We build survey gear for university marine labs, and three of them want the same thing: a torpedo-style autonomous underwater vehicle that can also hover. It should fly a few metres above the seabed down to 2,000 m, take overlapping photos and map as it goes. The first one has to be on a research ship next season, and after that we'd sell two a year. The labs have small ships, so it has to fit a deck space 2.1 m long, 1.3 m wide and 2.0 m high, and weigh under 250 kg in air. Their crane will snatch it. Count on three times its weight, with the line up to 20 degrees off vertical.

It needs six hours of survey running per charge from a 48 V pack (the labs have the chargers) and 0.5 m/s through the water. It should stay within 3 degrees of level under full thrust, without spending power on it. The instruments are chosen: stills camera and lamp, a velocity log 150 mm across and 190 long that looks down on four slanting beams, a multibeam sonar, a gyro navigator 120 across and 190 long, depth gauge, modem and beacons. Log and navigator must go back to within 0.1 degree of each other after a swap. If the power dies, it has to come up by itself. Someone in a rubber boat must be able to stop the propellers by hand.

Without the instruments, I'd like parts and shop work to stay under 90,000 euros a vehicle. There's no money or time for production tooling. A small machine shop will make it: their lathe takes work 300 mm long and about 280 across, and their printer 300 mm each way.

# The design

**What the brief comes down to**

At 2,000 m the sea presses with 1,025 × 9.81 × 2,000 = 20.1 MPa. I plan a nominal 200 kg. My fullest tally, still to be weighed, is about 221 kg, so the crane load is 3 × 221 × 9.81 = 6,500 N, straight up or slanted 20 degrees. The rest follows from hovering: there is no forward speed for fins to work with, so the vehicle must be level by its weight distribution.

**Decisions**

1. **Two hulls, one above the other.** A single hull with the same section would be 340 × √2 = 481 mm across, and its battery could lie only about 120 mm below the axis. With two 340 mm hulls 1,100 mm apart, the battery lies 565 mm below the vehicle's middle. Most of the foam and the electronics go up, battery and most instruments down. The cost is more frame and more drag, which a slow vehicle can afford. The length is 1,900 mm and the height over the beacon 1,752 mm.

2. **A metal frame carries the loads, not the skins.** Each hull has two 16 × 50 mm aluminium rails, 40 mm apart. Two 50 × 40 × 4 mm tubes join the hulls. There is no diagonal brace, so each corner has four M10 bolts, two of them with 11 mm fitted shanks in reamed holes to keep it square. Load-bearing skins would need moulds that we can't pay for. Ours are 4 mm ASA halves, held by straps and two screws each, and the hulls flood.

3. **Lifting over the upper hull.** A V-shaped bail of 16 mm bar stands between two 12 mm frames, which are bolted through lugs to the rails. The worst pull leads fore or aft: each leg takes 0.34 × 6,500 / 2 = 1,105 N, some 193 mm above the frames. Over a section modulus of 402 mm³ that is 530 MPa, plus 16 MPa of tension. Ordinary 316 would yield, so the bar is cold-drawn duplex stainless with 650 MPa proof stress.

4. **Aluminium pressure housings in two lengths.** Titanium would save weight but not fit the price. A one-piece tube wouldn't fit the lathe. So each 650 mm housing has two 297 mm tubes of 6061 on a coupler, 230 mm outside with a 16.5 mm wall.
   - Hoop stress at the 99 mm seal radius: 2 × 20.1 × 115² / (115² − 99²) = 155 MPa.
   - Collapse as a long tube: 69,000 / 3.56 × (16.5 / 106.75)³ = about 72 MPa.
   - Caps, 45 mm thick in the middle: 1.24 × 20.1 × (99 / 45)² = 121 MPa. The vent hole there can about double it locally.

5. **Syntactic foam, in blocks.** The two tubes alone weigh 18 kg of the 28 kg that a housing displaces, so foam must float the contents. It has a density of 0.38 g/cm³ and a 2,000 m rating, and lifts 0.645 kg a litre. I estimate 106 litres. Most blocks are 105 mm thick and are routed flat. Lead on the lower end ribs trims the vehicle to 2.3 kg light, and each seat takes up to six weights, because foam density varies.

6. **Three thrusters, alike but for one left-hand propeller.** Two sit 350 mm out to either side at mid-height, for surge and yaw; one on a post does heave. The width over the propellers is 1,100 mm. A dry motor would need a shaft seal against 200 bar. These are filled with oil, and a spring of about 33 N on a 2,463 mm² diaphragm keeps the oil 0.13 bar above the sea.
   - Each motor gives 2.4 N m and drives a 400 mm propeller directly, so there is no gearbox to flood. At about 265 rpm that is 67 W. An ideal disc would give 105 N; I count on 50 N.
   - Surge: a frontal area near 0.3 m² with a drag coefficient of 1 needs 0.5 × 1,025 × 0.3 × 0.5² = 38 N, so 19 N and about 0.9 N m each.
   - Yaw: 50 N × 0.7 m = 35 N m.
   - Heave: holding down the 2.3 kg takes 23 N, about 1.1 N m.
   - Structure: the 4 mm cross pin, sheared on both sides of the 15 mm shaft, sees 15 MPa at the 2.9 N m peak, and an arm's root about 3.5 MPa at 60 N.

7. **Camera and lamp at opposite ends.** They are 1,557 mm apart in the lower hull, so that the water in front of the lens is lit less. Log and navigator share one 8 mm plate. Each sits on a round dowel and a diamond pin 96 or 110 mm away, and the play of both together lets their headings differ by about 0.06 degree either way.

8. **Battery.** Six bought modules of 48 V and 10 Ah hold 2,880 Wh. A survey takes about 300 W, so six hours use 1,800 Wh. Their cells have 5 Ah; with 4 Ah cells the pack would hold 2,304 Wh, some 250 Wh too little for six hours and a dive to 2,000 m. The charger's plug goes in through a hand hole in the lower starboard skin.

9. **Stopping and coming home.** A red magnet key on the sail's flank, 203 mm above the hull's top, holds the thruster relay in. A tug on its lanyard drops the relay, and putting the key back starts nothing. An electromagnet holds a steel weight that pulls with 15 N in water; without power the weight falls.

10. **Cables.** Thruster and instrument leads between the hulls run inside the struts' printed foils or are tied along arms and post. Signal, motor, battery, charging and stop connectors each have their own shell size, so no plug fits another service's socket. Each of the eight 24 V outlets has its own breaker, so one flooded plug costs one instrument.

**How the pieces are made**

- Skins: thermoformed over simple patterns, then routed.
- Rails, struts, arms, post: sawn from stock bar and tube, drilled or reamed where bolts pass, anodised.
- Lift frames, navigation plate, tray: laser-cut; holes that matter are drilled afterwards.
- Housings, caps, thruster cases: turned and anodised. Seal bores get a shallow lead-in ramp for the O-rings.
- Ribs: routed HDPE. Threads that matter are in steel inserts or cross dowels.
- Foam: routed; the two end domes are turned, 276 mm across to suit the lathe.
- Foils and sail: printed in PETG and painted. Each strut's foil comes in three 260 mm lengths.
- Bought: motors, propellers, seals, bearings, connectors, battery modules, instruments.

**Assembly and service**

1. Build, fill and bleed the thrusters; close the housings and vacuum-check them.
2. Bond the foils to the struts, bolt up rails and struts with the fitted bolts first, then add post, lugs, frames and bail.
3. Slide each housing in from the stern through its ribs; add foam and tie rods.
4. Fit navigation plate, sterns, bows, lamp and sail. Disc springs under the nuts of the sail's rods keep it tight as cold and depth shrink it.
5. Add arms, thrusters and propellers, plug in, and test the stop circuit with everyone clear of the blades; then add skins, straps and drop weight. Trim in seawater.

For service, the skins come off. Each bow is one unit on two dowels and four screws; behind it, tray or battery draws out on its fore cap.

**Check against the brief**

- 2,000 m: to be tested. The caps' vent holes and the coupler's screw holes are the places to watch: the first see about 242 of the alloy's 276 MPa, the second's stress must still be worked out.
- Deck space: met, 1,900 × 1,100 × 1,752 mm, if the ship's cradle adds no more than 248 mm of height.
- Under 250 kg: met as drawn, 200 kg nominal and 221 kg by the fullest tally. The heavier drop weight, its release and its foam, named below, add about 19 kg. That makes 240 kg and leaves only 10, before what a flooded main housing calls for: to be tallied again.
- Crane snatch: to be tested. The bail has a factor of about 1.2 left on the tripled load, and about 1.1 at the 240 kg that the heavier drop weight brings.
- Six hours: met by the sum, even on a dive to 2,000 m; the real draw is still to be tested. At 300 W they leave 2,880 − 1,800 = 1,080 Wh for the dive and the way up. The heave motor at full thrust works about as hard as all three do in a survey, so two hours down take some 540 Wh even with the 30 W lamp off. That leaves 540 Wh for the way up, which takes about 220 Wh: a little over two hours at under 100 W with the thrusters off. What the cold takes from the rest is to be tested. At the full 450 W the pack lasts 6.4 hours.
- 48 V charging: open until the labs confirm that their chargers suit 13 lithium-ion cells in series (54.6 V) and stay within the socket's 15 A. We pack a charging lead with each vehicle; it isn't in the model yet. One end has the plug that fits our keyed socket; the lab puts its charger's connector on the other.
- 0.5 m/s and hovering: to be tested.
- Level within 3 degrees: to be tested. I estimate the centre of buoyancy 121 mm above that of gravity, less than I'd like; 3 degrees then takes 14 N m, which 100 N of surge reaches on a lever of 140 mm. The real levers of surge and heave must be worked out before release.
- Log to navigator: met in heading if one of them is swapped, which can shift it by 0.07 degree at most. If both are, the pins' play allows 0.12 degree, so both must be turned the same way against their pins. In tilt it hangs on how even the plate and the log's spacers are: to be tested.
- Rises without power: missed if the battery or main housing floods; otherwise to be tested in the trim tank. It is light even with the weight on, but a flooded housing is more than the weight can offset. If that is the battery's, it takes in about 11 litres, the power dies and the vehicle stays down. So before release it needs a drop weight of 12 kg in water, which leaves it 12 + 2.3 − 11.3 = 3 kg light, and some 16 litres more foam in the lower hull, as the upper one is full. The 300 N magnet would lose those 14 kg of steel in a snatch, so the release must be stronger too; room and trim for all this are still to be drawn. The emptier main housing would take in about 15 litres, and kill the power too. That is 15.4 kg against 12 + 2.3, so the weight must grow further, or foam fill part of that room.
- Stop by hand: to be tested afloat.
- Shop limits: met; the longest turned piece is 297 mm and the longest print 288 mm.
- Cost: not costed; parts and shop hours must be priced against the 90,000 euros. Aluminium housings, stock tube, three like thrusters and printed foils serve it.
- Next season: not shown; we need the suppliers' delivery times.
- Overlapping photos: not shown; the picture rate must be set from the lens's view at survey height.

One more weak spot: with only 27 N of net downward thrust, the dive to full depth takes about two hours of the charge. That leaves out what the propeller's jet loses against the upper hull, 0.3 m above it. The loss must be measured before release; if it costs over an hour more, the thruster has to move.

design.py (build123d, millimetres) builds the pieces and their assembly, and ends with product, the parts list, where each made piece names the folder of its shop programs. Its other words: bodies: what moves as one, the first standing still; joins: how the copies of a body hold; joints: a tree, each at 0 in the pose drawn; flexible: thin and springy; cables: drawn only; order: each copy with the way it comes from, and how far; show: about six seconds of the product at work; yearly: how many are made in a year; spec: the ratings, loads, sizes and flows of such a product; drives: what moves each axis; balances: it walks, flies, swims or balances. Part 1 of 5:

FILE: design.py
"""A twin-hull hovering survey vehicle for 2,000 m, with three oil-filled thrusters."""

import functools
import math

from build123d import *


# Stations run aft from the bow along x. Heights within a hull count from its axis; the lower frame is the upper one turned over.

# ---- Hulls and skins
HULL_L, HULL_R = 1900, 170
TAIL_L = 215
SKIN = 4
SEAM = 1.5  # each half skin ends so far short of the middle plane
INSIDE_R = HULL_R - SKIN
HULL_PITCH = 1100  # between the hulls' axes
STRAP_W, STRAP_T = 13, 1.5
LOWER_Z = HULL_R + STRAP_T
UPPER_Z = LOWER_Z + HULL_PITCH
MID_Z = LOWER_Z + HULL_PITCH / 2
UPPER_STRAPS = (258, 1600)
CUT_R = 3.5  # corners of the routed openings
SIDE_OPENING = (295, 397, 73, 138)  # from and to station, from and to height; port side only
CHARGE_OPENING = (320, 470, -65, 30)  # hand hole to the charging socket in the lower starboard skin
TOP_OPENINGS = [(278, 345, -30, 30), (518, 592, -55, 20), (991, 1058, -72, 72), (995, 1046, -104, 104), (207, 224, -9, 0)]  # stations, then y
SAIL_OPENING = [(1196, 0), (1216, -110), (1264, -112), (1271, -40), (1271, 40), (1233, 40), (1209, 32), (1209, 0)]
TIE_HOLES = [(508, -94), (549, -94)]  # station and height of two holes for a lashing on the port side
SKIN_SCREW_ANGLE = 17  # from the seam on the struts' side

# ---- Struts, arms and post: stock rectangular tubes; struts and arms wear printed foils with a parallel middle
STRUT_HALF, SPAR_W, SPAR_WALL, TUBE_CORNER = 20, 50, 4, 2  # tube 50 x 40 x 4
FOIL_PLAY, FOIL_WALL, FOIL_EDGE = 0.2, 2.4, 1.5
FOIL_HALF = STRUT_HALF + FOIL_PLAY + FOIL_WALL
BOLT_COLUMNS = (45, 70)  # aft of the leading edge
SPAR_X = sum(BOLT_COLUMNS) / 2
FLAT_FROM, FLAT_TO = SPAR_X - SPAR_W / 2 - FOIL_PLAY, SPAR_X + SPAR_W / 2 + FOIL_PLAY
FAIRINGS, FAIRING_GAP = 3, 0.2  # each strut's foil is printed in three lengths
FORE_STRUT_X, FORE_CHORD = 305, 140
AFT_STRUT_X, AFT_CHORD = 1487, 180
STRUT_PORT = (-12, 72)  # notch in the aft foil's nose that passes the thruster leads' plugs: from and to height
STRAP_NOTCH = (18, 22)
ARM_HALF, ARM_WALL, ARM_FROM, ARM_TO = 15, 3, 16, 125  # tube 50 x 30 x 3, and the edges of its foil
ARM_FOIL_HALF = ARM_HALF + FOIL_PLAY + FOIL_WALL
THRUSTER_Y = 350
POST_W, POST_WALL, POST_CORNER, POST_PLATE_T = 40, 3, 3, 6
HEAVE_Z = 660  # middle of the vertical thruster's saddle

# ---- Frame of each hull
RAIL_T, RAIL_H, RAIL_Z = 16, 50, -135
RAIL_Y = STRUT_HALF + RAIL_T / 2
RAIL_OUT, RAIL_TOP = STRUT_HALF + RAIL_T, RAIL_Z + RAIL_H / 2
BOLT_ROWS = (-12.5, 12.5)
FIT_BOLTS, PLAIN_BOLTS = list(zip(BOLT_COLUMNS, BOLT_ROWS)), list(zip(BOLT_COLUMNS, BOLT_ROWS[::-1]))  # the two diagonals of a strut's corner: column and row
FIT_D, FIT_HOLE, FIT_THREAD = 11, 11.03, 19.5  # DIN 609 M10: its shank, the reamed hole, and the length of its thread
STRUT_L = HULL_PITCH + 2 * RAIL_TOP
FAIRING_L = (STRUT_L - 2 * RAIL_H) / FAIRINGS - FAIRING_GAP
RIB_R, RIB_T, END_RIB_T = INSIDE_R - 0.1, 20, 15
BLOCK_L, BLOCK_HOLES = 24, (-10, 10)
SLOT_PLAY, SLOT_R = 0.2, 4.2
FOAM_R, FOAM_T, FOAM_HOLE, CHEEK_DRAIN = 165, 105, 11, 22
BOW_RIB_X = 283
RAIL_X = BOW_RIB_X + END_RIB_T
SAIL_RIBS_X = (1317, 1317 + RIB_T + FOAM_T)
STERN_RIB_X = SAIL_RIBS_X[1] + RIB_T + 2 * FOAM_T
RAIL_L = STERN_RIB_X - RAIL_X
LOWER_STRAPS = (BOW_RIB_X + END_RIB_T / 2, STERN_RIB_X + END_RIB_T / 2)
ANODE_X = 1200
FOAM_ROD_Y, CHEEK_ROD = 72, (128, -60)
CHEEK_LANES, SHORT_LANES, LIFT_LANES, FULL_LANES = (58, 72), (1.5, 86), (58, 86), (1.5, 38)  # half width of the lanes that the cheeks leave along top and bottom
BOW_CHEEK_TOP = 45  # below the side opening, which a hand reaches through
WING_Y, WING_TOP, THIN_WING, LOWER_WINGS = 90, 100, 38, 4  # the wings stand beside plugs and instruments
LEAD_Y = 80  # of the leads between them and the instruments
TUNNEL, RAIL_BAY = (37, -48), (56, -104)  # half width and roof of the slabs' cable way, and of their room for rails and bolts
DOME_POCKET, DOME_BORE = 90, 32  # nut pockets in the foam domes: depth from the tip, diameter
DOME_R, FOAM_DISC_R, FOAM_DISC_T = 138, 155, 58  # each foam dome stays within the lathe's swing, and stands on a wider disc
NOSE_FOAM, TAIL_FOAM = (37, 76), (42, 103)  # straight collar, then the dome's height
RIB_LANE, RIB_LANE_D = (58, -106), 28  # cable holes beside the rails, which pass a plug
END_RIB_HOLES = [(0, -80, 40), (-LEAD_Y, -70, 26), (LEAD_Y, -70, 26), (0, 10, 70)]  # for cables and flooding: y, z, diameter
BOW_SCREW_WAY = (42, -110)  # a straight driver reaches the bow rib's screws: half width and roof of its way through the foam
DOWEL_DEPTH, DOWEL_SLOT = 8, 8  # an end rib has a hole for one rail's dowel, and a slot for the other's
END_SCREW_HOLE, END_SCREW_POCKET = 7.5, (14, 6)  # its screws leave the placing to the dowels
SKIN_INSERT, END_INSERT = (5, 8, 12), (6, 10, 14)  # thread inside, thread outside, length
TRIM_SIZE, TRIM_ROD_Y = (100, 30, 22), 30  # each lead weighs 0.65 kg in the sea
TRIM_Z, TRIM_WEIGHTS = {"bow": 140, "stern": -42}, {"bow": 3, "stern": 2}  # a seat on each lower end rib takes up to six; these give a level trim, 2.3 kg light in sea water

# ---- Lifting bail and its frames
BAIL_X, BAIL_D, BAIL_R, BAIL_TOP, BAIL_ANGLE = 1034, 16, 32, 345, 19
BAIL_LEG, BAIL_END = 330, 20  # from the bend to the pin, and on to the end
BAIL_Z = BAIL_TOP - BAIL_D / 2 - BAIL_R
BAIL_PIN = Vector(BAIL_R, -BAIL_LEG).rotate(Axis.Z, BAIL_ANGLE) + (0, BAIL_Z)
BAIL_PIN_HOLE = 10.2
LIFT_T, LIFT_R, LIFT_GAP, LIFT_MOUTH = 12, 164, 20, 55  # two horseshoes; half width of the mouth between their feet
LIFT_X = (BAIL_X - LIFT_GAP / 2 - LIFT_T, BAIL_X + LIFT_GAP / 2)
LUG_L, LUG_T, LUG_H, LUG_Z, LUG_REACH, LUG_ROOT = 156, 12, 40, -120, 48, 6.2  # a lug on the outside of each rail carries the feet
LIFT_BOLTS = [(66, -110), (74, -127)]  # through both frames and a lug
LIFT_TIE = (68, 128)  # beside each leg of the bail a screw and spacer tie the frames, so that both bear a line that leads fore or aft
LUG_BOLT_ROW, LIFT_BLOCKS, LIFT_BLOCK, LIFT_BLOCK_HOLES = 8, (-56, 56), (44, 25), (-11, 11)  # four bolts through lugs and rails
LUG_BOLTS = [block + hole for block in LIFT_BLOCKS for hole in LIFT_BLOCK_HOLES]

# ---- Sail; its own sizes count from its leading edge and from the underside of its foot
SAIL_X, SAIL_FOOT_Z, SAIL_TOP_Z = 1232, 138, 426
SAIL_NOSE, SAIL_HALF, SAIL_FLANK_R, SAIL_TIP = 85, 47, 406, 4.5  # a chord of 269
SAIL_WALL, SAIL_BLEND, SAIL_FLOOR = 4, 5, 6  # wall and floor
FOOT_FROM, FOOT_TO, FOOT_HALF, FOOT_R = -10, 278, 86, INSIDE_R - 1
SAIL_CAP_T, SAIL_SPIGOT, SAIL_CAP_EDGE, SAIL_PLAY = 12, 14, 3, 0.4
SAIL_H = SAIL_TOP_Z - SAIL_CAP_T - SAIL_FOOT_Z
SAIL_ROD_Y = 25
SAIL_RODS = [(SAIL_RIBS_X[0] + RIB_T / 2 - SAIL_X, y) for y in (-SAIL_ROD_Y, SAIL_ROD_Y)] + [(SAIL_RIBS_X[1] + RIB_T / 2 - SAIL_X, 0)]
SAIL_POCKET_D, SAIL_POCKET = 24, 21
BARREL_D, BARREL_DEPTH, SAIL_ROD_DEPTH = 12, 28, 38  # each rod ends in a cross dowel in its rib
SAIL_SPRING, SAIL_SPRINGS, SAIL_SPRING_L = (6.2, 12.5, 0.7, 1), 10, 8.4  # DIN 2093 A: bore, outside, thickness, free height; how many in series, and their fitted height
SAIL_WINDOWS = [(45, 50), (155, 50)]  # flooding and cable holes in the floor
BEACON_X, BEACON_D, BEACON_UP = 44, 46, 54
SAIL_VENT_D, SAIL_VENT_R = 8, 24  # four notches round the beacon let the sail's air out
ANTENNA_X, ANTENNA_STUD, ANTENNA_THREAD, SET_SCREW_L = 150, 16, 19, 12
KILL_X, KILL_Z, KILL_SEAT, KILL_WALL = 80, 235, 40, 8  # the kill switch, high on the starboard flank: its place, the inner face of its boss, and the boss's thickness
KILL_D, KILL_PITCH, KILL_HEAD, KILL_NUT_L = 12, 1, (18, 12), 8  # M12 x 1
KILL_CUP, KILL_KEY_D, KILL_EYE_Z = (30, 8), 22, 19  # diameter and depth of the cup that the magnet key lies in

# ---- Action camera on the port bow
ACTION_X, ACTION_ANGLE = 158, 66  # station of its pad, and angle down from the top seam
ACTION_HINGE = (-168, 96)
ACTION_BODY, ACTION_RISE = (30, 62, 45), 33

# ---- Pressure housings
HOUSING_R, HOUSING_BORE_R, HOUSING_Z = 115, 98.5, 15
TUBE_L, COLLAR_L, FLANGE_T = 297, 20, 18  # two tubes and a coupler, as the lathe takes 300 at most
HOUSING_L = 2 * TUBE_L + COLLAR_L + 2 * FLANGE_T
HOUSING_X = LIFT_X[0] - 5 * FOAM_T
HOUSING_MID = HOUSING_X + HOUSING_L / 2
SHORT_CHEEK = HOUSING_X + HOUSING_L - LIFT_X[1] - LIFT_T
HOUSING_RIBS_X = (HOUSING_X + FOAM_T - SHORT_CHEEK - RIB_T, HOUSING_X + HOUSING_L)  # the fore rib only cradles it, so that the fore cap comes off
SEAL_R, STEP_R, SPIGOT_PLAY = 99, 100.5, 0.04  # 198 H8/f7
CORD, GLAND_DEPTH, GLAND_W = 3.53, 2.75, 4.7  # ISO 3601 cord and groove; 90 Shore A, against extrusion at 200 bar
SPIGOT_L, PILOT_R, PILOT_L = 22, 80, 5
STEP_L, COUPLER_L, COUPLER_BORE_R, COUPLER_SCREW_Z = 16, 30, 83, 9
COUPLER_SCREWS = (0, 50, 130, 180, 240, 300)  # uneven, so that a tube goes on one way only
CAP_DOWEL, CAP_DOWEL_D, CAP_DOWEL_L = (0, 108), 4, 24  # clocks a cap before the rack connectors meet
RUNNER_R, RUNNER_D, RUNNER_PEG, RUNNER_NOSE = 90.75, 15, (6, 12), (5, 20)  # four rods in each tube guide the rack, in line with the coupler's bore
DRAIN_D = 6  # through the coupler, so that a leak anywhere runs to the probe
CAP_SCREW_R, RIB_SCREW_R, RACK_R, PORT_R = 110, 92, 75, 56
PORT_D, PORT_PITCH, PORT_CORE = 12.7, 1.27, 11.5  # 1/2-20 UNF for wet-mate bulkhead connectors
VENT_D, VENT_PITCH, VENT_PLUG_L = 10, 1, 15  # M10 x 1
NECKS = {"kill": 14, "signal": 16, "motor": 18, "charge": 20, "battery": 22}  # each service has its own shell and contacts, so that no plug fits the wrong socket
MAIN_PORTS = [22.5 + 45 * k for k in range(8)]
BATTERY_PORTS = [0, 180]
FOOT_BAR, FOOT_THREAD = (164, 16, 20), 10
FOOT_HOLES = [(-RACK_R, 0), (0, 0), (RACK_R, 0)]  # the middle one keeps the vent port open
TRAY_L, TRAY_W, TRAY_T = 480, 160, 4
TRAY_SCREWS_Y = (-45, 45)
TRAY_SLOTS = [(75, -66), (75, 66), (345, -66), (345, 66)]
DISC_T, DISC_R, DISC_OPENING, DISC_THREAD = 6, COUPLER_BORE_R - 0.5, 110, (62, 25)
EAR_T, RACK_PLUG, RACK_NOSE, RACK_SHROUD = 7, (108, 24, 8), (90, 16, 19), 14  # the blind-mating connectors at the tray's far end
FUSE_HOLDER = (38, 12, 18)
MASTER_SIZE, MASTER_REACH, MASTER_Y = (60, 36, 10), 36, -40  # the battery's main switch, cooled by its cap
PROBE_R, PROBE_SIZE = 88, (24, 10, 5)  # magnet switch at the top of the fore cap, leak probe at its bottom
STANDOFF_L, BOARD_T, BOARD_EDGE = 10, 1.6, 5
POWER_BOARD, POWER_BOARD_X = (130, 100), 125
DRIVE_BOARD, DRIVE_BOARDS_X = (80, 100), (110, 200, 290)
PORT_BOARD, PORT_BOARD_X = (70, 118), 372
POWER_PLUGS = {"battery": (-54, 23), "drive 1": (59, 28), "drive 2": (59, 16), "drive 3": (59, 4), "release": (-10, -16), "24 V": (6, -16), "5 V": (22, -16), "computer": (-50, -43), "status": (-31, -43), "kill": (-17, -43), "leak": (-8, -43), "switch": (1, -43), "sync": (20, -43), "strobe": (34, -43)}  # pin 1 of each
DRIVE_PLUGS = {"supply": (-33, 19), "motor": (-10, 38), "hall": (-24, -43), "bus in": (2, -43), "bus out": (16, -43)}
OUTLETS, OUTLET_X, OUTLET_PITCH = ("antenna", "sonar", "navigator", "log", "spare", "modem", "camera", "depth"), -28, 12
PORT_PLUGS = {"supply": (28, 33), "control": (28, -34), **{name: (OUTLET_X, (k - (len(OUTLETS) - 1) / 2) * OUTLET_PITCH) for k, name in enumerate(OUTLETS)}}
COMPUTER_X, COMPUTER_HOLES = 258, [(-42.86, -40), (-42.86, 40), (42.86, -36.2), (42.86, 37.46)]  # PC/104, 96 x 90
DISK_X, DISK_HOLES = 370, [(x, y) for x in (-30.9, 30.9) for y in (-38.3, 38.3)]  # SFF-8201
CONVERTERS, CONVERTER_HOLES = [(432, -35), (432, 35)], [(x, y) for x in (-13, 13) for y in (-24, 24)]  # quarter bricks
MODULE_L, MODULES, RACK_GAP = 78, 6, 55
MODULE_BOARD, MODULE_PLUG = (18, 20, 56), (13, 5)  # the protection board in a module's middle, and the two poles on each of its ends

# ---- Instruments in the lower hull
CAMERA_R, CAMERA_BORE_R, CAMERA_SEAL_R, CAMERA_L = 60, 48.5, 49, 150
CAMERA_FLANGE, CAMERA_SPIGOT, CAMERA_SCREW_R = 12, SPIGOT_L, 55
PORT_FLANGE, WINDOW_R, WINDOW_T, APERTURE_R, RING_T, RING_SCREW_R = 24, 35, 18, 22, 5, 42
CAMERA_POST_R, CAMERA_POST_L, CAMERA_POST_THREAD, RING_THREAD, CAMERA_TOP = 34, 30, 8, 9, 40
CAMERA_CLAMP = dict(bore=2 * CAMERA_R, back=68, bolt=FOAM_ROD_Y, half=86, ear=38, ring=11, hole=9)
CAMERA_X, CAMERA_CLAMPS_Z = BOW_RIB_X - CAMERA_CLAMP["back"], (0, -80)
SMALL_CLAMP = dict(bore=50, back=42, bolt=33, half=42, ear=23, ring=7, hole=6.6)
SMALL_Y, SMALL_Z, SMALL_TOP = 88, -40, 25
ACOUSTIC_Y, ACOUSTIC_Z, ACOUSTIC_TOP = 46, 70, 150  # modem and tracking beacon stand in the upper bow and look up through the skin: clamps and tips
ACOUSTIC_L = 135
WELL_DEPTH, WELLS = 75, [(74, 11, FOAM_R + 20), (91, ACOUSTIC_Z - 13, ACOUSTIC_Z + 13), (61, -32, 40)]  # their pocket in the foam: half width, from and to height
SMALL_FOOT_HOLES, SMALL_FLOOR, SMALL_POCKET_D, SMALL_THREAD = (-11, 11), 6, 13, 24
CLAMP_GAP = 1  # each half ends so far short of the middle, so that the screws squeeze
PLATE_FROM, PLATE_TO, PLATE_HALF, PLATE_T, PLATE_Z = 1225, 1665, 70, 8, 57
HANGER_HOLES, HANGER_THREAD, HANGER_DOWEL = (-12, 12), 14, 12
HANGER_H = -RAIL_Z + RAIL_H / 2 - PLATE_Z - PLATE_T
LOG_X, SONAR_X, NAVIGATOR_X, RELEASE_X = 1325, 1435, 1545, 1638
LOG_HOLES = [(x, y) for x in (-39, 39) for y in (-39, 39)]
NAVIGATOR_HOLES, NAVIGATOR_DOWELS, NAVIGATOR_SOCKET = [(x, y) for x in (-34, 34) for y in (-34, 34)], [(0, -48), (0, 48)], -15
PAIR_HOLES = [(0, -21), (0, 21)]
LOG_DOWELS, LOG_DOWEL_L, LOG_SPACER, LOG_PORT = [(0, -55), (0, 55)], 30, 15, 70  # the plate's hole passes the log's elbow plug, and fingers round its sleeve
DIAMOND_D, DIAMOND_LAND, DIAMOND_FLANK = 4.97, 1.2, 30  # log and navigator each sit on a round dowel, and a diamond pin clocks them
DIAMOND_SHANK, DIAMOND_FIT = 4, 0.01  # ground to m6
DIAMOND_HEADS = {"Navigator pin": 9, "Log pin": LOG_SPACER + 9}
SOCKET_HOLE, RELEASE_R, RELEASE_L = 28, 27, 112
WEIGHT_R, WEIGHT_L, WEIGHT_BORE = 28, 96, 10
GUIDE_R, GUIDE_GRIP, GUIDE_SKIRT, GUIDE_PLAY, GUIDE_FIT = 33, 20, 8, 0.5, 0.15  # a collar on the magnet, held by two set screws, keeps the weight from sliding off its pole
EJECTOR_D, EJECTOR_WIRE, EJECTOR_L, EJECTOR_FREE = 17, 1.4, 18, 36  # throws the weight off against the magnet's remanence
SAFETY_L, SAFETY_THREAD, SAFETY_SHANK_D = 110, 18, 8  # a thumb screw holds the weight to the magnet while the vehicle is switched off
SAFETY_SHANK = SAFETY_L - END_RIB_T  # stowed, its shoulder draws up against an insert in the bow rib; in use it stops short of the pole
SAFETY_STOW = (100, 40)
STROBE_Z, STROBE_REACH, STROBE_HALF, STROBE_TILT, STROBE_TOP = -80, 85, 38, 20, 65
YOKE_T, YOKE_W, YOKE_BEND, YOKE_HOLES = 3, 30, 6, (-15, 15)
STROBE_X = STERN_RIB_X + END_RIB_T + STROBE_REACH
WINDOWS = [(CAMERA_X, 90, 90, 44), (LOG_X - 5, 190, 200, 55), (SONAR_X - 15, 88, 156, 21), (RELEASE_X, 66, 66, 32), (STROBE_X - 24, 84, 76, 30)]  # station, length, width, corner

# ---- Thruster; z runs along the shaft toward the propeller, from the motor housing's front face
BODY_R, MOTOR_L = 48, 106
STATOR_R, STATOR_BORE_R, STATOR_L, STATOR_Z, WINDING_L, STATOR_RIM = 42.5, 31.5, 23, -34, 5.5, 2.2
ROTOR_R, ROTOR_BORE_R, ROTOR_L, STATOR_SLOTS, ROTOR_POLES = 30.9, 25.5, 27, 18, 20
MAIN_BEARING, REAR_BEARING, WET_BEARING = (15, 32, 9), (12, 28, 8), (15, 28, 7)  # 6002, 6001, 6902
MAIN_Z, REAR_Z, WET_Z = -21, -78, 38  # their rear faces
REAR_SEAT_R = (REAR_BEARING[1] + 0.01) / 2  # H7, in which the rear bearing floats
WET_SEAT_R, WET_FLOAT = (WET_BEARING[1] + 0.1) / 2, 0.5  # the ceramic bearing floats in an O-ring, and meets its seat only when the propeller is knocked
WET_CORD, WET_GLAND_DEPTH, WET_GLAND_W = 1.5, 1.2, 2
JOURNAL_FIT, SLIP_FIT = 0.006, 0.02  # ground to k5; outboard of its circlip the shaft is so much under size
SEAL_GRIP = 0.08
CONE_SPIGOT, CONE_L, CONE_TIP_R, CONE_SCREW_R, CONE_SEAT, CONE_THREAD = 3, 45, 27, 34, 10, 12
CHAMBER_R, SEAL_Z, SEAL_SEAT_L = 14, 21, 7
SMALL_CORD, SMALL_GLAND_DEPTH, SMALL_GLAND_W, CONE_GLAND_R = 2.5, 1.9, 3.3, 21.6
MOUTH_R, SUPPORT_Z, SUPPORT_SCREW_Z, SUPPORT_END = 43, -85, -100, -144
RELIEF_R, RELIEF_Z = 44.2, -97  # the O-ring passes the screw holes untouched
BLEED_Z, BLEED_FLAT, BLEED_FACE, BLEED_D = 17, 38, 18, 4  # at the top of the seal chamber
ANODE_THREAD, SMALL_ANODE_T = 9, 9
OIL_R, OIL_WAY_R, OIL_WAY_D, THRUSTER_PORT_Z, PORT_FLAT = 30, 24, 11, -125, 45
DIAPHRAGM_R, DIAPHRAGM_SEAT, DIAPHRAGM_Z, DIAPHRAGM_ROLL = 36, 1.2, -148, -155  # crown and roll when filled to the mark
SWELL, RESERVE = 12, 18  # the plunger's travel from the mark: 30 ml for heat, 44 ml for cold and depth
DOME_L, DOME_ROUND, DOME_SCREW_R, DOME_SCREW_Z, DOME_VENT_R, DOME_VENT_D = 52, 42, 41, -158, 21, 4
PLUNGER_R, PLUNGER_T, PLUNGER_SKIRT, SPRING_D, SPRING_WIRE, SPRING_L, SPRING_FREE = 26, 4, 19, 26, 1.8, 34, 70
STOP_CLIP, STOP_GROOVE_W, STEM_END = (6, 12, 0.7), 0.75, 4  # DIN 6799 E-clip on the plunger's stem: groove, outside, thickness
HUB_Z, HUB_L, HUB_BORE_R, KEY_W, KEY_L, KEY_DEPTH = -61, 32, 8.5, 5, 20, 3
KEY_Z, SHAFT_COLLAR_R, SHAFT_THREAD = HUB_Z + HUB_L / 2, 10, 16
DRIVE_Z, DRIVE_T, DRIVE_R, DRIVE_PIN_R, DRIVE_PIN_DEPTH, SHAFT_END, PROP_BORE_R = 46, 14, 25, 14, 9, 86, 7.5
CROSS_PIN_Z, CROSS_PIN_D, CROSS_PIN_L, PIN_MOUTH, PIN_MOUTH_L = DRIVE_Z + DRIVE_T / 2, 4, 30, 6, 9
PROP_Z, PROP_T, PROP_R, PROP_PITCH = DRIVE_Z + DRIVE_T, 22, 200, 300
BLADE_ROWS = [(14, 20, 10), (30, 25, 8), (60, 38, 6.5), (100, 42, 5), (140, 36, 3.6), (175, 25, 2.4), (194, 15, 1.6), (PROP_R, 7, 1.2)]  # radius, chord, thickness
SPINNER_Z, SPINNER_L, SPINNER_R, SPINNER_SEAT = PROP_Z + PROP_T, 30, 19, 20
SADDLE_Z, SADDLE_L, SADDLE_BACK, SADDLE_FOOT, SADDLE_HALF, SADDLE_EAR, SADDLE_FLOOR = -45, 55, 72, 17, 64, 20, 10
SADDLE_SCREWS, SADDLE_THREAD = [(y, z) for y in (-56, 56) for z in (-16, 16)], 17
SADDLE_CAP_EAR, SADDLE_CAP_RING, SADDLE_CAP_BLEND = 30, 7, 9.2
ARM_L = THRUSTER_Y - SADDLE_BACK
POST_X = BAIL_X - SADDLE_BACK - POST_W / 2
POST_L = HEAVE_Z + SADDLE_L / 2 - (LOWER_Z - RAIL_TOP)

# ---- Stations of the rails' bolts
STRUTS_X = (FORE_STRUT_X, AFT_STRUT_X)
HOUSING_BLOCKS_X = [x - BLOCK_L / 2 for x in HOUSING_RIBS_X]
SAIL_BLOCKS_X = [x + RIB_T + BLOCK_L / 2 for x in SAIL_RIBS_X]
SADDLE_RIB_X = HOUSING_MID - RIB_T / 2
SADDLE_BLOCK_X = SADDLE_RIB_X - BLOCK_L / 2
HANGERS_X = (1250, SAIL_BLOCKS_X[1])
PLUG_L, ELBOW_Z, ELBOW_L = 72, 33, 32  # straight and elbow plugs, from the foot of their socket
BLUE_D, BLUE_Y, BLUE_DROP_X = 11, -46, HOUSING_X - PILOT_L - ELBOW_Z  # the battery lead
BLUE_RUN = (67, -FOIL_HALF - BLUE_D / 2)  # where it lies on the fore strut
WET_D, KILL_LEAD_D = 8, 5  # thruster and instrument leads, and that of the kill switch
ARM_RUN, POST_RUN = (ARM_FROM - WET_D / 2, 0), (8, (POST_W + WET_D) / 2)

# ---- Threads and fasteners. Nuts are self-locking; screws in metal are set with thread-locker.
PITCH = {3: 0.5, 4: 0.7, 5: 0.8, 6: 1, 8: 1.25, 10: 1.5}
CORE = {3: 2.5, 4: 3.3, 5: 4.2, 6: 5, 8: 6.8, 10: 8.5}
CLEAR = {3: 3.4, 4: 4.5, 5: 5.5, 6: 6.6, 8: 9, 10: 11}
HEAD = {3: (5.5, 2.5), 4: (7, 3), 5: (8.5, 4), 6: (10, 5), 8: (13, 6), 10: (16, 8)}  # ISO 4762: head, key
SUNK_HEAD = {4: 8.96, 5: 11.2, 6: 13.44}  # ISO 10642
BUTTON_HEAD = {5: (9.5, 3), 6: (10.5, 4)}  # ISO 7380: head, key
LOCK_NUT = {6: (10, 5.2, 7), 8: (13, 6.8, 9.2), 10: (16, 8.4, 11.4)}  # across flats, hexagon, overall
WASHER_T, LARGE_WASHER_T = 1.6, 2
M4_THREAD, M4_POCKET = 14.5, 8  # usual depth of thread, and counterbore
EDGE = 0.5  # lead-in chamfer
UP, DOWN = (Align.CENTER, Align.CENTER, Align.MIN), (Align.CENTER, Align.CENTER, Align.MAX)


# ======== Helpers


def at(point, way):
    """A place whose z points along way."""
    return Plane(origin=point, z_dir=way).location


def polar(r, angle):
    return (r * math.cos(math.radians(angle)), r * math.sin(math.radians(angle)))


def ring_of(r, count, start=0):
    return [polar(r, start + 360 * k / count) for k in range(count)]


def both(y, z):
    return [(-y, z), (y, z)]


def around(r, z, count, start=0):
    """Places on a cylinder, looking outward."""
    return [at((x, y, z), (x, y, 0)) for x, y in ring_of(r, count, start)]


def turned(outside, inside=()):
    """Revolves a half section into the current part. Both lists of (r, z) run the same way along z."""
    back = list(inside)[::-1] or [(0, outside[-1][1]), (0, outside[0][1])]
    with BuildSketch(Plane.XZ) as half:
        Polygon(*outside, *back, align=None)
    revolve(half.sketch, Axis.Z)


def drilled(d, depth):
    """Holes that run down from the current locations."""
    Cylinder(d / 2, depth, align=DOWN, mode=Mode.SUBTRACT)


def pointed(d, depth):
    """Holes that end in the drill's point."""
    drilled(d, depth)
    with Locations((0, 0, -depth)):
        Cone(0, d / 2, 0.3 * d, align=DOWN, mode=Mode.SUBTRACT)


def tapped(d, depth):
    """Blind threads that run down from the current locations, drilled two pitches deeper."""
    drilled(d, depth)
    drilled(CORE[d], depth + 2 * PITCH[d])


def countersunk(d, depth):
    """Countersunk clearance holes that run down from the current locations."""
    drilled(CLEAR[d], depth)
    Cone(0, SUNK_HEAD[d] / 2, SUNK_HEAD[d] / 2, align=DOWN, mode=Mode.SUBTRACT)


def gland(r, z, depth=GLAND_DEPTH, width=GLAND_W):
    """An O-ring groove in a spigot of radius r, from z upward."""
    return [(r - SPIGOT_PLAY, z), (r - depth, z), (r - depth, z + width), (r - SPIGOT_PLAY, z + width)]


def flipped(profile):
    return [(r, -z) for r, z in profile[::-1]]


def window(x0, x1, y0, y1):
    with BuildSketch(mode=Mode.PRIVATE) as sketch:
        with Locations(((x0 + x1) / 2, (y0 + y1) / 2)):
            RectangleRounded(x1 - x0, y1 - y0, CUT_R)
    return sketch.sketch


def foil(front, back, half):
    """A strut section: elliptic nose, parallel middle, arched tail."""
    with BuildSketch(mode=Mode.PRIVATE) as section:
        with BuildLine():
            EllipticalCenterArc((FLAT_FROM, 0), FLAT_FROM - front, half, start_angle=90, arc_size=180)
            for side in (1, -1):
                Line((FLAT_FROM, side * half), (FLAT_TO, side * half))
                TangentArc((FLAT_TO, side * half), (back, side * FOIL_EDGE), tangent=(1, 0))
            Line((back, FOIL_EDGE), (back, -FOIL_EDGE))
        make_face()
    return section.sketch


def foil_void(front, back, half):
    """The room inside a foil, one wall thickness in."""
    drop = half - FOIL_EDGE
    radius = ((back - FLAT_TO) ** 2 + drop**2) / (2 * drop)
    reach = math.sqrt((radius - FOIL_WALL) ** 2 - (radius - drop) ** 2)
    return foil(front + FOIL_WALL, FLAT_TO + reach, half - FOIL_WALL)


def sail_outline(grow=0):
    """The sail's section, grown or shrunk all round: an elliptic nose, arched flanks and a round tail."""
    half, radius, tip = SAIL_HALF + grow, SAIL_FLANK_R + grow, max(SAIL_TIP + grow, 3)
    end = SAIL_NOSE + math.sqrt(radius**2 - (radius - half + tip) ** 2)
    with BuildSketch(mode=Mode.PRIVATE) as section:
        with BuildLine():
            EllipticalCenterArc((SAIL_NOSE, 0), SAIL_NOSE + grow, half, start_angle=90, arc_size=180)
            for side in (1, -1):
                flank = TangentArc((SAIL_NOSE, side * half), (end, side * tip), tangent=(1, 0))
            TangentArc(flank @ 1, (end, tip), tangent=flank % 1)
        make_face()
    return section.sketch


@functools.cache
def hull_body(r):
    """The port half of a hull of radius r: a round nose, a cylinder and an elliptic tail."""
    with BuildPart(mode=Mode.PRIVATE) as hull:
        with BuildSketch(Plane.XZ):
            with BuildLine():
                CenterArc((HULL_R, 0), r, 90, 90)
                Line((HULL_R, r), (HULL_L - TAIL_L, r))
                EllipticalCenterArc((HULL_L - TAIL_L, 0), TAIL_L - HULL_R + r, r, start_angle=0, arc_size=90)
                Line((HULL_R - r, 0), (HULL_L - HULL_R + r, 0))
            make_face()
        revolve(axis=Axis.X, revolution_arc=180)
    return hull.part


# ======== Skins, sail and bail


def strut_openings(blue_x):
    with BuildSketch(mode=Mode.PRIVATE) as cuts:
        for x, chord in ((FORE_STRUT_X, FORE_CHORD), (AFT_STRUT_X, AFT_CHORD)):
            with Locations((x, 0)):
                add(foil(-3, chord + 3, FOIL_HALF + 3))
        add(window(blue_x - 14, blue_x + 14, -PORT_R - 9, 0))
    return cuts.sketch


@functools.cache
def skin_openings(upper):
    """What is routed out of a hull's skins, seen from above: in the top, and in the bottom."""
    with BuildSketch(mode=Mode.PRIVATE) as top:
        if upper:
            for opening in TOP_OPENINGS:
                add(window(*opening))
            gap = Polygon(*SAIL_OPENING, align=None, mode=Mode.PRIVATE)
            add(gap.face().fillet_2d(CUT_R, [v for v in gap.vertices() if abs(v.Y) > 2 * SEAM]))
            with Locations((SAIL_X, 0)):
                add(sail_outline(SAIL_BLEND))
        else:
            add(strut_openings(BLUE_DROP_X))
            add(window(POST_X - POST_W / 2 - 3, POST_X + POST_W / 2 + 3, -POST_W / 2 - 3, POST_W / 2 + 3))
            add(window(POST_X + 14, POST_X + 44, 0, RIB_LANE[0] + 8))
    with BuildSketch(mode=Mode.PRIVATE) as bottom:
        if upper:
            add(strut_openings(RAIL_X + 8))
        else:
            for x, length, width, corner in WINDOWS:
                with Locations((x, 0)):
                    Circle(width / 2) if length == width else RectangleRounded(length, width, corner)
    return top.sketch, bottom.sketch


def skin_screw_places(side, upper=True):
    y, z = polar(HULL_R, SKIN_SCREW_ANGLE)[::-1]
    return [at((x + RIB_T / 2, side * y, -z if upper else z), (0, side * y, -z if upper else z)) for x in HOUSING_RIBS_X]


def tie_hole_places():
    return [at((x, -math.sqrt(HULL_R**2 - z**2), z), (0, -math.sqrt(HULL_R**2 - z**2), z)) for x, z in TIE_HOLES]


def half_skin(upper, side):
    top, bottom = skin_openings(upper)
    with BuildPart() as skin:
        add(hull_body(HULL_R))
        add(hull_body(INSIDE_R), mode=Mode.SUBTRACT)
        split(bisect_by=Plane.XZ.offset(SEAM), keep=Keep.TOP)
        if side > 0:
            mirror(about=Plane.XZ, mode=Mode.REPLACE)
        extrude(top, HULL_R + 1, dir=(0, 0, 1), mode=Mode.SUBTRACT)
        extrude(bottom, HULL_R + 1, dir=(0, 0, -1), mode=Mode.SUBTRACT)
        with Locations(*skin_screw_places(side, upper)):
            Hole(CLEAR[5] / 2, 2 * SKIN)
        if upper and side < 0:
            with BuildSketch(Plane.XZ):
                add(window(*SIDE_OPENING))
            extrude(amount=HULL_R, mode=Mode.SUBTRACT)
            with Locations(*tie_hole_places()):
                Hole(2.5, 2 * SKIN)
        if not upper and side > 0:
            with BuildSketch(Plane.XZ):
                add(window(*CHARGE_OPENING))
            extrude(amount=-HULL_R, mode=Mode.SUBTRACT)
    return skin.part


def make_upper_port_skin():
    return half_skin(True, -1)


def make_upper_starboard_skin():
    return half_skin(True, 1)


def make_lower_port_skin():
    return half_skin(False, -1)


def make_lower_starboard_skin():
    return half_skin(False, 1)


def make_hull_strap():
    return sleeve(2 * HULL_R, 2 * (HULL_R + STRAP_T), STRAP_W)


def make_strap_buckle():
    """A cam buckle on the starboard side."""
    with BuildPart() as buckle:
        with Locations((HULL_R + 4, 0, STRAP_W / 2)):
            Box(8, 34, STRAP_W + 7)
        fillet(buckle.edges().group_by(Axis.X)[-1], 2)
        Cylinder(HULL_R + STRAP_T, STRAP_W, align=UP, mode=Mode.SUBTRACT)
    return buckle.part


KILL_PLACE = Plane((KILL_X, KILL_SEAT, KILL_Z), x_dir=(1, 0, 0), z_dir=(0, 1, 0)).location


def make_sail():
    with BuildPart() as sail:
        with BuildSketch(Plane.YZ.offset(FOOT_FROM)):
            with Locations((0, -SAIL_FOOT_Z)):
                Circle(FOOT_R)
            Rectangle(2 * FOOT_HALF, FOOT_R, align=(Align.CENTER, Align.MIN), mode=Mode.INTERSECT)
        extrude(amount=FOOT_TO - FOOT_FROM)
        extrude(sail_outline(), SAIL_H, dir=(0, 0, 1))
        root = [e for e in sail.edges().filter_by(GeomType.BSPLINE) if SAIL_FLOOR < e.center().Z < SAIL_H / 2]
        fillet(root, SAIL_BLEND)
        extrude(Pos(Z=SAIL_FLOOR) * sail_outline(-SAIL_WALL), SAIL_H, dir=(0, 0, 1), mode=Mode.SUBTRACT)
        with Locations(*SAIL_RODS):
            Hole(3.5, SAIL_FLOOR)
        for x, d in SAIL_WINDOWS:
            with Locations((x, 0)):
                Hole(d / 2, SAIL_FLOOR)
        with Locations(KILL_PLACE):  # a boss with two flat faces for the kill switch
            inner, outer, half = KILL_HEAD[0] / 2 + 1, KILL_CUP[0] / 2, KILL_WALL / 2
            Cone(inner, inner + half, half, align=UP)
            with Locations((0, 0, half)):
                Cone(outer + half, outer, half, align=UP)
        with BuildSketch(Plane(KILL_PLACE)):  # its hole has a pointed roof, which prints without support
            r = KILL_D / 2 + 0.3
            Circle(r)
            Rectangle(r, r, rotation=-135, align=(Align.MIN, Align.MIN))
        extrude(amount=KILL_WALL, both=True, mode=Mode.SUBTRACT)
    return sail.part


def beacon_screw_places():
    return [at((BEACON_X, side * 37, -SAIL_SPIGOT / 2), (0, side, 0)) for side in (-1, 1)]


SAIL_VENTS = [(BEACON_X + x, y) for x, y in ring_of(SAIL_VENT_R, 4, 45)]


def make_sail_cap():
    with BuildPart() as cap:
        extrude(sail_outline(), SAIL_CAP_T, dir=(0, 0, 1))
        fillet(cap.edges().group_by(Axis.Z)[-1], SAIL_CAP_EDGE)
        extrude(sail_outline(-SAIL_WALL - SAIL_PLAY), SAIL_SPIGOT, dir=(0, 0, -1))
        with Locations((BEACON_X, 0)):
            Hole(BEACON_D / 2 + 0.2)
        with Locations(*SAIL_VENTS):
            Hole(SAIL_VENT_D / 2)
        with Locations(*[(x, y, SAIL_CAP_T) for x, y in SAIL_RODS]):
            CounterBoreHole(CLEAR[6] / 2, SAIL_POCKET_D / 2, SAIL_POCKET)
        with Locations(at((ANTENNA_X, 0, -SAIL_SPIGOT), (0, 0, -1))):
            tapped(8, ANTENNA_THREAD)  # for the antenna's stud
        with Locations(*beacon_screw_places()):
            Hole(3, 18)  # M6 set screws hold the beacon
    return cap.part


def make_lifting_bail():
    """A V of round bar about the centre of its bend."""
    bend, end = (Vector(BAIL_R, -run).rotate(Axis.Z, BAIL_ANGLE) for run in (0, BAIL_LEG + BAIL_END))
    with BuildPart() as bail:
        with BuildLine() as path:
            leg = Line(end, bend)
            ThreePointArc(bend, (0, BAIL_R), (-bend.X, bend.Y))
            Line((-bend.X, bend.Y), (-end.X, end.Y))
        with BuildSketch(Plane(origin=end, z_dir=leg % 0)):
            Circle(BAIL_D / 2)
        sweep(path=path.line)
        chamfer(bail.faces().filter_by(GeomType.PLANE).edges(), 1)
        with Locations(*both(BAIL_PIN.X, BAIL_PIN.Y - BAIL_Z)):
            Hole(BAIL_PIN_HOLE / 2)
    return bail.part


def make_beacon():
    with BuildPart() as beacon:
        r = BEACON_D / 2
        turned([(r - 2, -140), (r, -138), (r, BEACON_UP - 15), (r - 3, BEACON_UP - 14), (r - 3, BEACON_UP - 9), (r - 1.5, BEACON_UP - 8), (r - 1.5, BEACON_UP - 3), (r - 5, BEACON_UP)])
        with Locations((-r - 4, 0, 2)):
            Cylinder(5, 28, align=UP)  # holder of its switch magnet
    return beacon.part


def make_antenna():
    with BuildPart() as antenna:
        turned([(5, -80), (6, -60), (20, -56), (22, -50), (22, 0), (4, 0), (4, ANTENNA_STUD)])
    return antenna.part


KILL_L = KILL_WALL + KILL_NUT_L


def make_kill_switch():
    """Its reed lies behind the barrel's end, which the key sticks to."""
    with BuildPart() as switch:
        turned([(KILL_HEAD[0] / 2 - 1, -KILL_HEAD[1]), (KILL_HEAD[0] / 2, 1 - KILL_HEAD[1]), (KILL_HEAD[0] / 2, 0), (KILL_D / 2, 0), (KILL_D / 2, KILL_L - EDGE), (KILL_D / 2 - EDGE, KILL_L)])
    return switch.part


def make_kill_cup():
    """The switch's nut. Its rim keeps the sea from sweeping the key off."""
    r, rim = KILL_CUP[0] / 2, KILL_NUT_L + KILL_CUP[1]
    with BuildPart() as cup:
        turned([(r, 0), (r, rim - 1), (r - 1, rim)], [(KILL_D / 2, 0), (KILL_D / 2, KILL_NUT_L - EDGE), (KILL_KEY_D / 2 + EDGE, KILL_NUT_L - EDGE), (KILL_KEY_D / 2 + 2, rim)])
    return cup.part


def make_kill_key():
    """A pot magnet in a knob, with an eye for its lanyard."""
    with BuildPart() as key:
        turned([(KILL_KEY_D / 2 - 1, 0), (KILL_KEY_D / 2, 1), (KILL_KEY_D / 2, KILL_CUP[1]), (7, KILL_CUP[1] + 3), (7, KILL_EYE_Z + 3), (KILL_KEY_D / 2, KILL_EYE_Z + 6), (KILL_KEY_D / 2 - 2, KILL_EYE_Z + 9)])
        with Locations(at((0, 0, KILL_EYE_Z), (1, 0, 0))):
            Hole(2)
    return key.part


# ======== Action camera; its pieces are drawn about their hinge, which runs along x


def fingers(places, top):
    with BuildSketch(Plane.YZ, mode=Mode.PRIVATE) as finger:
        Circle(7.5)
        Polygon((-7.5, 0), (7.5, 0), (top[0] + 7.5, top[1]), (top[0] - 7.5, top[1]), align=None)
        Circle(2.5, mode=Mode.SUBTRACT)
    for x in places:
        extrude(Pos(X=x) * finger.sketch, 1.5, both=True)


def make_action_camera():
    with BuildPart() as camera:
        with Locations((0, 0, ACTION_RISE)):
            Box(*ACTION_BODY, align=UP)
        fillet(camera.edges(), 3)
        with Locations((ACTION_BODY[0] / 2 + 2, 15, ACTION_RISE + 29)):
            Box(8, 26, 26)  # lens cover, looking aft
        with Locations((0, -14, ACTION_RISE + ACTION_BODY[2])):
            Cylinder(6, 2)  # shutter button
        fingers((-3, 3), (0, ACTION_RISE))
    return camera.part


ACTION_TILT = Rot(ACTION_ANGLE, 0, 0)
ACTION_PLACE = ACTION_TILT.inverse() * Pos(ACTION_X, *ACTION_HINGE)  # the hinge, with the pad's normal along z


def make_action_mount():
    centre = Vector(HULL_R, 0, 0) - ACTION_PLACE.position  # of the hull's nose
    with BuildPart() as mount:
        with BuildSketch(Plane.XY.offset(centre.Z + HULL_R + 3)):
            with Locations((0, centre.Y)):
                RectangleRounded(32, 44, 5)
        extrude(amount=-9)
        with Locations(centre):
            Sphere(HULL_R, rotation=(0, 90, 0), mode=Mode.SUBTRACT)
        with Locations((0, centre.Y + 4, centre.Z + HULL_R + 3)):
            Box(18, 36, 6, align=UP)  # buckle
            with Locations((-13, -4), (13, -4)):
                Box(4, 38, 5, align=UP)  # its two clips
        fingers((-6, 0, 6), (-6, centre.Z + HULL_R + 8))
    return mount.part


def make_thumb_screw():
    with BuildPart() as screw:
        turned([(2.5, -15), (2.5, 0), (5.5, 0), (4.5, 12), (8.5, 17), (8.5, 23), (7, 24)])
    return screw.part


# ======== Frame


def tube_section(half, wall):
    with BuildSketch(mode=Mode.PRIVATE) as section:
        RectangleRounded(SPAR_W, 2 * half, TUBE_CORNER)
        Rectangle(SPAR_W - 2 * wall, 2 * (half - wall), mode=Mode.SUBTRACT)
    return section.sketch


STRUT_HOLES, STRUT_FIT_HOLES = ([(x - SPAR_X, end * (HULL_PITCH / 2 + RAIL_Z + row)) for end in (-1, 1) for x, row in bolts] for bolts in (PLAIN_BOLTS, FIT_BOLTS))
ARM_ROD_HOLES = [(x - SPAR_X, 0) for x in BOLT_COLUMNS]


def strut(carries_arms):
    with BuildPart() as spar:
        extrude(tube_section(STRUT_HALF, SPAR_WALL), STRUT_L / 2, both=True)
        with BuildSketch(Plane.XZ):
            with Locations(*STRUT_HOLES):
                Circle(CLEAR[10] / 2)
            with Locations(*STRUT_FIT_HOLES):
                Circle(FIT_HOLE / 2)
            if carries_arms:
                with Locations(*ARM_ROD_HOLES):
                    Circle(CLEAR[8] / 2)
        extrude(amount=STRUT_HALF, both=True, mode=Mode.SUBTRACT)
    return spar.part


def make_fore_strut():
    return strut(False)


def make_aft_strut():
    return strut(True)


def make_thruster_arm():
    """Runs along z from the strut's side."""
    with BuildPart() as arm:
        extrude(tube_section(ARM_HALF, ARM_WALL), ARM_L - STRUT_HALF, dir=(0, 0, 1))
    return arm.part

def fairing_section(front, back, half):
    """Two webs part the room for the tube from the cable ways in nose and tail."""
    with BuildSketch(mode=Mode.PRIVATE) as voids:
        add(foil_void(front, back, half))
        with Locations((FLAT_FROM - FOIL_WALL / 2, 0), (FLAT_TO + FOIL_WALL / 2, 0)):
            Rectangle(FOIL_WALL, 2 * half, mode=Mode.SUBTRACT)
    with BuildSketch(mode=Mode.PRIVATE) as section:
        add(foil(front, back, half))
        add(voids.sketch, mode=Mode.SUBTRACT)
    return section.sketch


def make_fore_fairing():
    with BuildPart() as fairing:
        extrude(fairing_section(0, FORE_CHORD, FOIL_HALF), FAIRING_L / 2, both=True)
    return fairing.part


def make_aft_fairing():
    """The upper one's notch passes the hull's strap."""
    with BuildPart() as fairing:
        extrude(fairing_section(0, AFT_CHORD, FOIL_HALF), FAIRING_L / 2, both=True)
        with BuildSketch(Plane.XZ):
            with Locations((UPPER_STRAPS[1] - AFT_STRUT_X, FAIRING_L / 2)):
                RectangleRounded(STRAP_NOTCH[0], 2 * STRAP_NOTCH[1], CUT_R)
        extrude(amount=FOIL_HALF + 1, both=True, mode=Mode.SUBTRACT)
    return fairing.part


def make_middle_fairing():
    with BuildPart() as fairing:
        extrude(fairing_section(0, AFT_CHORD, FOIL_HALF), FAIRING_L / 2, both=True)
        with BuildSketch(Plane.XZ):
            with Locations((SPAR_X, 0)):
                Rectangle(FLAT_TO - FLAT_FROM, 2 * (ARM_HALF + 2 * FOIL_PLAY))
            with Locations((0, sum(STRUT_PORT) / 2)):
                Rectangle(2 * (FLAT_FROM - FOIL_WALL), STRUT_PORT[1] - STRUT_PORT[0])
        extrude(amount=FOIL_HALF + 1, both=True, mode=Mode.SUBTRACT)
    return fairing.part


def make_arm_fairing():
    with BuildPart() as fairing:
        extrude(fairing_section(ARM_FROM, ARM_TO, ARM_FOIL_HALF), ARM_L - FOIL_HALF - FOIL_PLAY, dir=(0, 0, 1))
    return fairing.part


POST_HOLES = [(RAIL_H / 2 + row, 10) for row in BOLT_ROWS], [(POST_L - SADDLE_L / 2 + row, 8) for row in BOLT_ROWS]  # across, and along the hull


def make_thruster_post():
    with BuildPart() as post:
        with BuildSketch():
            RectangleRounded(POST_W, POST_W, POST_CORNER)
            Rectangle(POST_W - 2 * POST_WALL, POST_W - 2 * POST_WALL, mode=Mode.SUBTRACT)
        extrude(amount=POST_L)
        for holes, way in zip(POST_HOLES, ((0, 1, 0), (1, 0, 0))):
            for z, d in holes:
                with Locations(at((0, 0, z), way)):
                    Hole(CLEAR[d] / 2)
    return post.part


def make_post_plate():
    """Spreads the nuts' squeeze onto the post's side walls."""
    with BuildPart() as plate:
        Box(SADDLE_L, POST_W, POST_PLATE_T, align=UP)
        with Locations(*[(row, 0) for row in BOLT_ROWS]):
            Hole(CLEAR[8] / 2)
    return plate.part


def bolt_pairs(*stations):
    return [(x - RAIL_X, row) for x in stations for row in BOLT_ROWS]


RAIL_STRUT_HOLES, RAIL_FIT_HOLES = ([(x + column - RAIL_X, row) for x in STRUTS_X for column, row in bolts] for bolts in (PLAIN_BOLTS, FIT_BOLTS))
UPPER_RAIL_HOLES = {10: RAIL_STRUT_HOLES + [(BAIL_X + x - RAIL_X, LUG_BOLT_ROW) for x in LUG_BOLTS], 8: bolt_pairs(*HOUSING_BLOCKS_X, *SAIL_BLOCKS_X)}
LOWER_RAIL_HOLES = {10: RAIL_STRUT_HOLES + bolt_pairs(POST_X), 8: bolt_pairs(*HOUSING_BLOCKS_X, SADDLE_BLOCK_X, *HANGERS_X)}
RAIL_END_DEPTH = 17


def rail_end_places(rows=BOLT_ROWS):
    return [at((x, row, 0), (way, 0, 0)) for x, way in ((0, -1), (RAIL_L, 1)) for row in rows]


def rail(bolt_holes):
    with BuildPart() as bar:
        Box(RAIL_L, RAIL_H, RAIL_T, align=(Align.MIN, Align.CENTER, Align.CENTER))
        for d, holes in bolt_holes.items():
            with Locations(*holes):
                Hole(CLEAR[d] / 2)
        with Locations(*RAIL_FIT_HOLES):
            Hole(FIT_HOLE / 2)
        with Locations((ANODE_X - RAIL_X, 0)):
            Hole(3)  # M6
        with Locations(*rail_end_places()):
            tapped(6, RAIL_END_DEPTH)
        with Locations(*rail_end_places([0])):
            pointed(5, DOWEL_DEPTH + 2)
    return bar.part


def make_upper_rail():
    return rail(UPPER_RAIL_HOLES)


def make_lower_rail():
    return rail(LOWER_RAIL_HOLES)


def block_bolt_places():
    return [at((STRUT_HALF, row, 0), (1, 0, 0)) for row in BOLT_ROWS]


def make_rail_block():
    with BuildPart() as block:
        Box(2 * STRUT_HALF, RAIL_H, BLOCK_L)
        with Locations(*[(y, 0) for y in BLOCK_HOLES]):
            Hole(4)  # M8
        with Locations(*block_bolt_places()):
            drilled(CLEAR[8], 2 * STRUT_HALF)
    return block.part


def make_lift_block():
    """Keeps the rails apart under two of the lugs' bolts."""
    with BuildPart() as block:
        Box(*LIFT_BLOCK, 2 * STRUT_HALF)
        with Locations(*[(x, 0) for x in LIFT_BLOCK_HOLES]):
            Hole(CLEAR[10] / 2)
    return block.part


def lug_rail_places():
    return [at((x, LUG_T, RAIL_Z + LUG_BOLT_ROW - LUG_Z), (0, 1, 0)) for x in LUG_BOLTS]


def lug_frame_places():
    return [at((LIFT_GAP / 2, y - RAIL_OUT, z - LUG_Z), (1, 0, 0)) for y, z in LIFT_BOLTS]


def make_lift_lug():
    """A T whose back lies on a rail, and whose stem stands between the frames' feet."""
    with BuildPart() as lug:
        with BuildSketch() as outline:
            Rectangle(LUG_L, LUG_T, align=(Align.CENTER, Align.MIN))
            Rectangle(LIFT_GAP, LUG_REACH, align=(Align.CENTER, Align.MIN))
            fillet([v for v in outline.vertices() if math.isclose(v.Y, LUG_T) and abs(v.X) < LIFT_GAP], LUG_ROOT)
        extrude(amount=LUG_H / 2, both=True)
        with Locations(*lug_rail_places()):
            drilled(CLEAR[10], LUG_T)
        with Locations(*lug_frame_places()):
            drilled(CLEAR[8], LIFT_GAP)
    return lug.part


HANGER_END = HANGER_H - RAIL_H / 2


def make_hanger():
    with BuildPart() as hanger:
        with Locations((0, -RAIL_H / 2)):
            Box(2 * STRUT_HALF, HANGER_H, BLOCK_L, align=(Align.CENTER, Align.MIN, Align.CENTER))
        with Locations(*block_bolt_places()):
            drilled(CLEAR[8], 2 * STRUT_HALF)
        with Locations(*[at((y, HANGER_END, 0), (0, 1, 0)) for y in HANGER_HOLES]):
            tapped(6, HANGER_THREAD)
        with Locations(at((0, HANGER_END, 0), (0, 1, 0))):
            pointed(5, HANGER_DOWEL)
    return hanger.part


def rail_slots():
    """Two slots that straddle the rails, and the screw holes of the tongue between them."""
    with Locations(*both(RAIL_Y, RAIL_TOP + SLOT_R)):
        RectangleRounded(RAIL_T + 2 * SLOT_PLAY, 2 * RAIL_H, SLOT_R, align=(Align.CENTER, Align.MAX), mode=Mode.SUBTRACT)
    pierce(CLEAR[8], [(y, RAIL_Z) for y in BLOCK_HOLES])


def pierce(d, places):
    with Locations(*places):
        Circle(d / 2, mode=Mode.SUBTRACT)


def on_housing(places):
    return [(y, z + HOUSING_Z) for y, z in places]


SMALL_CLAMP_HOLES = [place for y in SMALL_FOOT_HOLES for place in [(y - SMALL_Y, -SMALL_Z), *both(ACOUSTIC_Y + y, ACOUSTIC_Z)]]
END_RIB_BOLTS = SMALL_CLAMP_HOLES + [place for z in TRIM_Z.values() for place in both(TRIM_ROD_Y, z)]
YOKE_INSERTS = [(y, -STROBE_Z) for y in YOKE_HOLES]
END_RIB_THREADS = YOKE_INSERTS + [SAFETY_STOW]
RIB_EDGE_THREAD, SAIL_ROD_HOLE = SKIN_INSERT[2] + 3, SAIL_ROD_DEPTH + 4
RAIL_END_HOLES, END_DOWELS = [place for row in BOLT_ROWS for place in both(RAIL_Y, RAIL_Z + row)], both(RAIL_Y, RAIL_Z)
END_DOWEL_HOLE = 5.03


def make_end_rib():
    """What it carries is bolted through it, or screwed into steel inserts."""
    with BuildPart() as rib:
        with BuildSketch():
            Circle(RIB_R)
            pierce(CLEAR[8], both(*CHEEK_ROD) + [place for z in CAMERA_CLAMPS_Z for place in both(FOAM_ROD_Y, -z)])
            pierce(CLEAR[6], END_RIB_BOLTS)
            pierce(END_INSERT[1], END_RIB_THREADS)  # M10, for the inserts
            pierce(END_DOWEL_HOLE, END_DOWELS[:1])
            with Locations(END_DOWELS[1]):
                SlotOverall(DOWEL_SLOT, END_DOWEL_HOLE, mode=Mode.SUBTRACT)
            for y, z, d in END_RIB_HOLES:
                pierce(d, [(y, z)])
        extrude(amount=END_RIB_T)
        with Locations(*[(y, z, END_RIB_T) for y, z in RAIL_END_HOLES]):
            CounterBoreHole(END_SCREW_HOLE / 2, END_SCREW_POCKET[0] / 2, END_SCREW_POCKET[1])
    return rib.part


def rib_edge_places():
    return [at((x, y, RIB_T / 2), (x, y, 0)) for x, y in (polar(RIB_R, side * SKIN_SCREW_ANGLE - 90) for side in (-1, 1))]


def make_housing_rib():
    with BuildPart() as rib:
        with BuildSketch():
            Circle(RIB_R)
            rail_slots()
            pierce(2 * PILOT_R + 0.4, [(0, HOUSING_Z)])
            pierce(12, on_housing(ring_of(CAP_SCREW_R, 6)))  # room for the cap screws' heads
            pierce(CLEAR[6], on_housing(ring_of(RIB_SCREW_R, 4, 45)))
            pierce(CLEAR[8], both(*CHEEK_ROD))
            pierce(RIB_LANE_D, both(*RIB_LANE))
        extrude(amount=RIB_T)
        with Locations(*rib_edge_places()):
            tapped(8, RIB_EDGE_THREAD)  # for the inserts that take the skin screws
    return rib.part


def make_saddle_rib():
    with BuildPart() as rib:
        with BuildSketch():
            Circle(RIB_R)
            rail_slots()
            pierce(2 * HOUSING_R + 0.6, [(0, HOUSING_Z)])
            pierce(CLEAR[8], both(*CHEEK_ROD))
            pierce(RIB_LANE_D, both(*RIB_LANE))
            pierce(18, both(math.sqrt(RIB_R**2 - TIE_HOLES[0][1] ** 2), TIE_HOLES[0][1]))  # flooding notches, behind the lashing's knot
        extrude(amount=RIB_T)
        with Locations(*rib_edge_places()):
            tapped(8, RIB_EDGE_THREAD)  # for the inserts that take the skin screws
    return rib.part


BARRELS = [(y, SAIL_FOOT_Z - BARREL_DEPTH) for y in (-SAIL_ROD_Y, 0, SAIL_ROD_Y)]


def sail_rod_places():
    return [at((y, SAIL_FOOT_Z, RIB_T / 2), (0, 1, 0)) for y, _ in BARRELS]


def make_sail_rib():
    with BuildPart() as rib:
        with BuildSketch():
            Circle(RIB_R)
            split(bisect_by=Plane.XZ.offset(-SAIL_FOOT_Z))
            rail_slots()
            pierce(CLEAR[8], both(FOAM_ROD_Y, 0))
            pierce(100, [(0, 35)])
            pierce(BARREL_D + 0.2, BARRELS)
            with Locations((0, TUNNEL[1])):
                RectangleRounded(70, 38, 10, align=(Align.CENTER, Align.MAX), mode=Mode.SUBTRACT)
        extrude(amount=RIB_T)
        with Locations(*sail_rod_places()):
            pointed(CLEAR[6], SAIL_ROD_HOLE)
    return rib.part
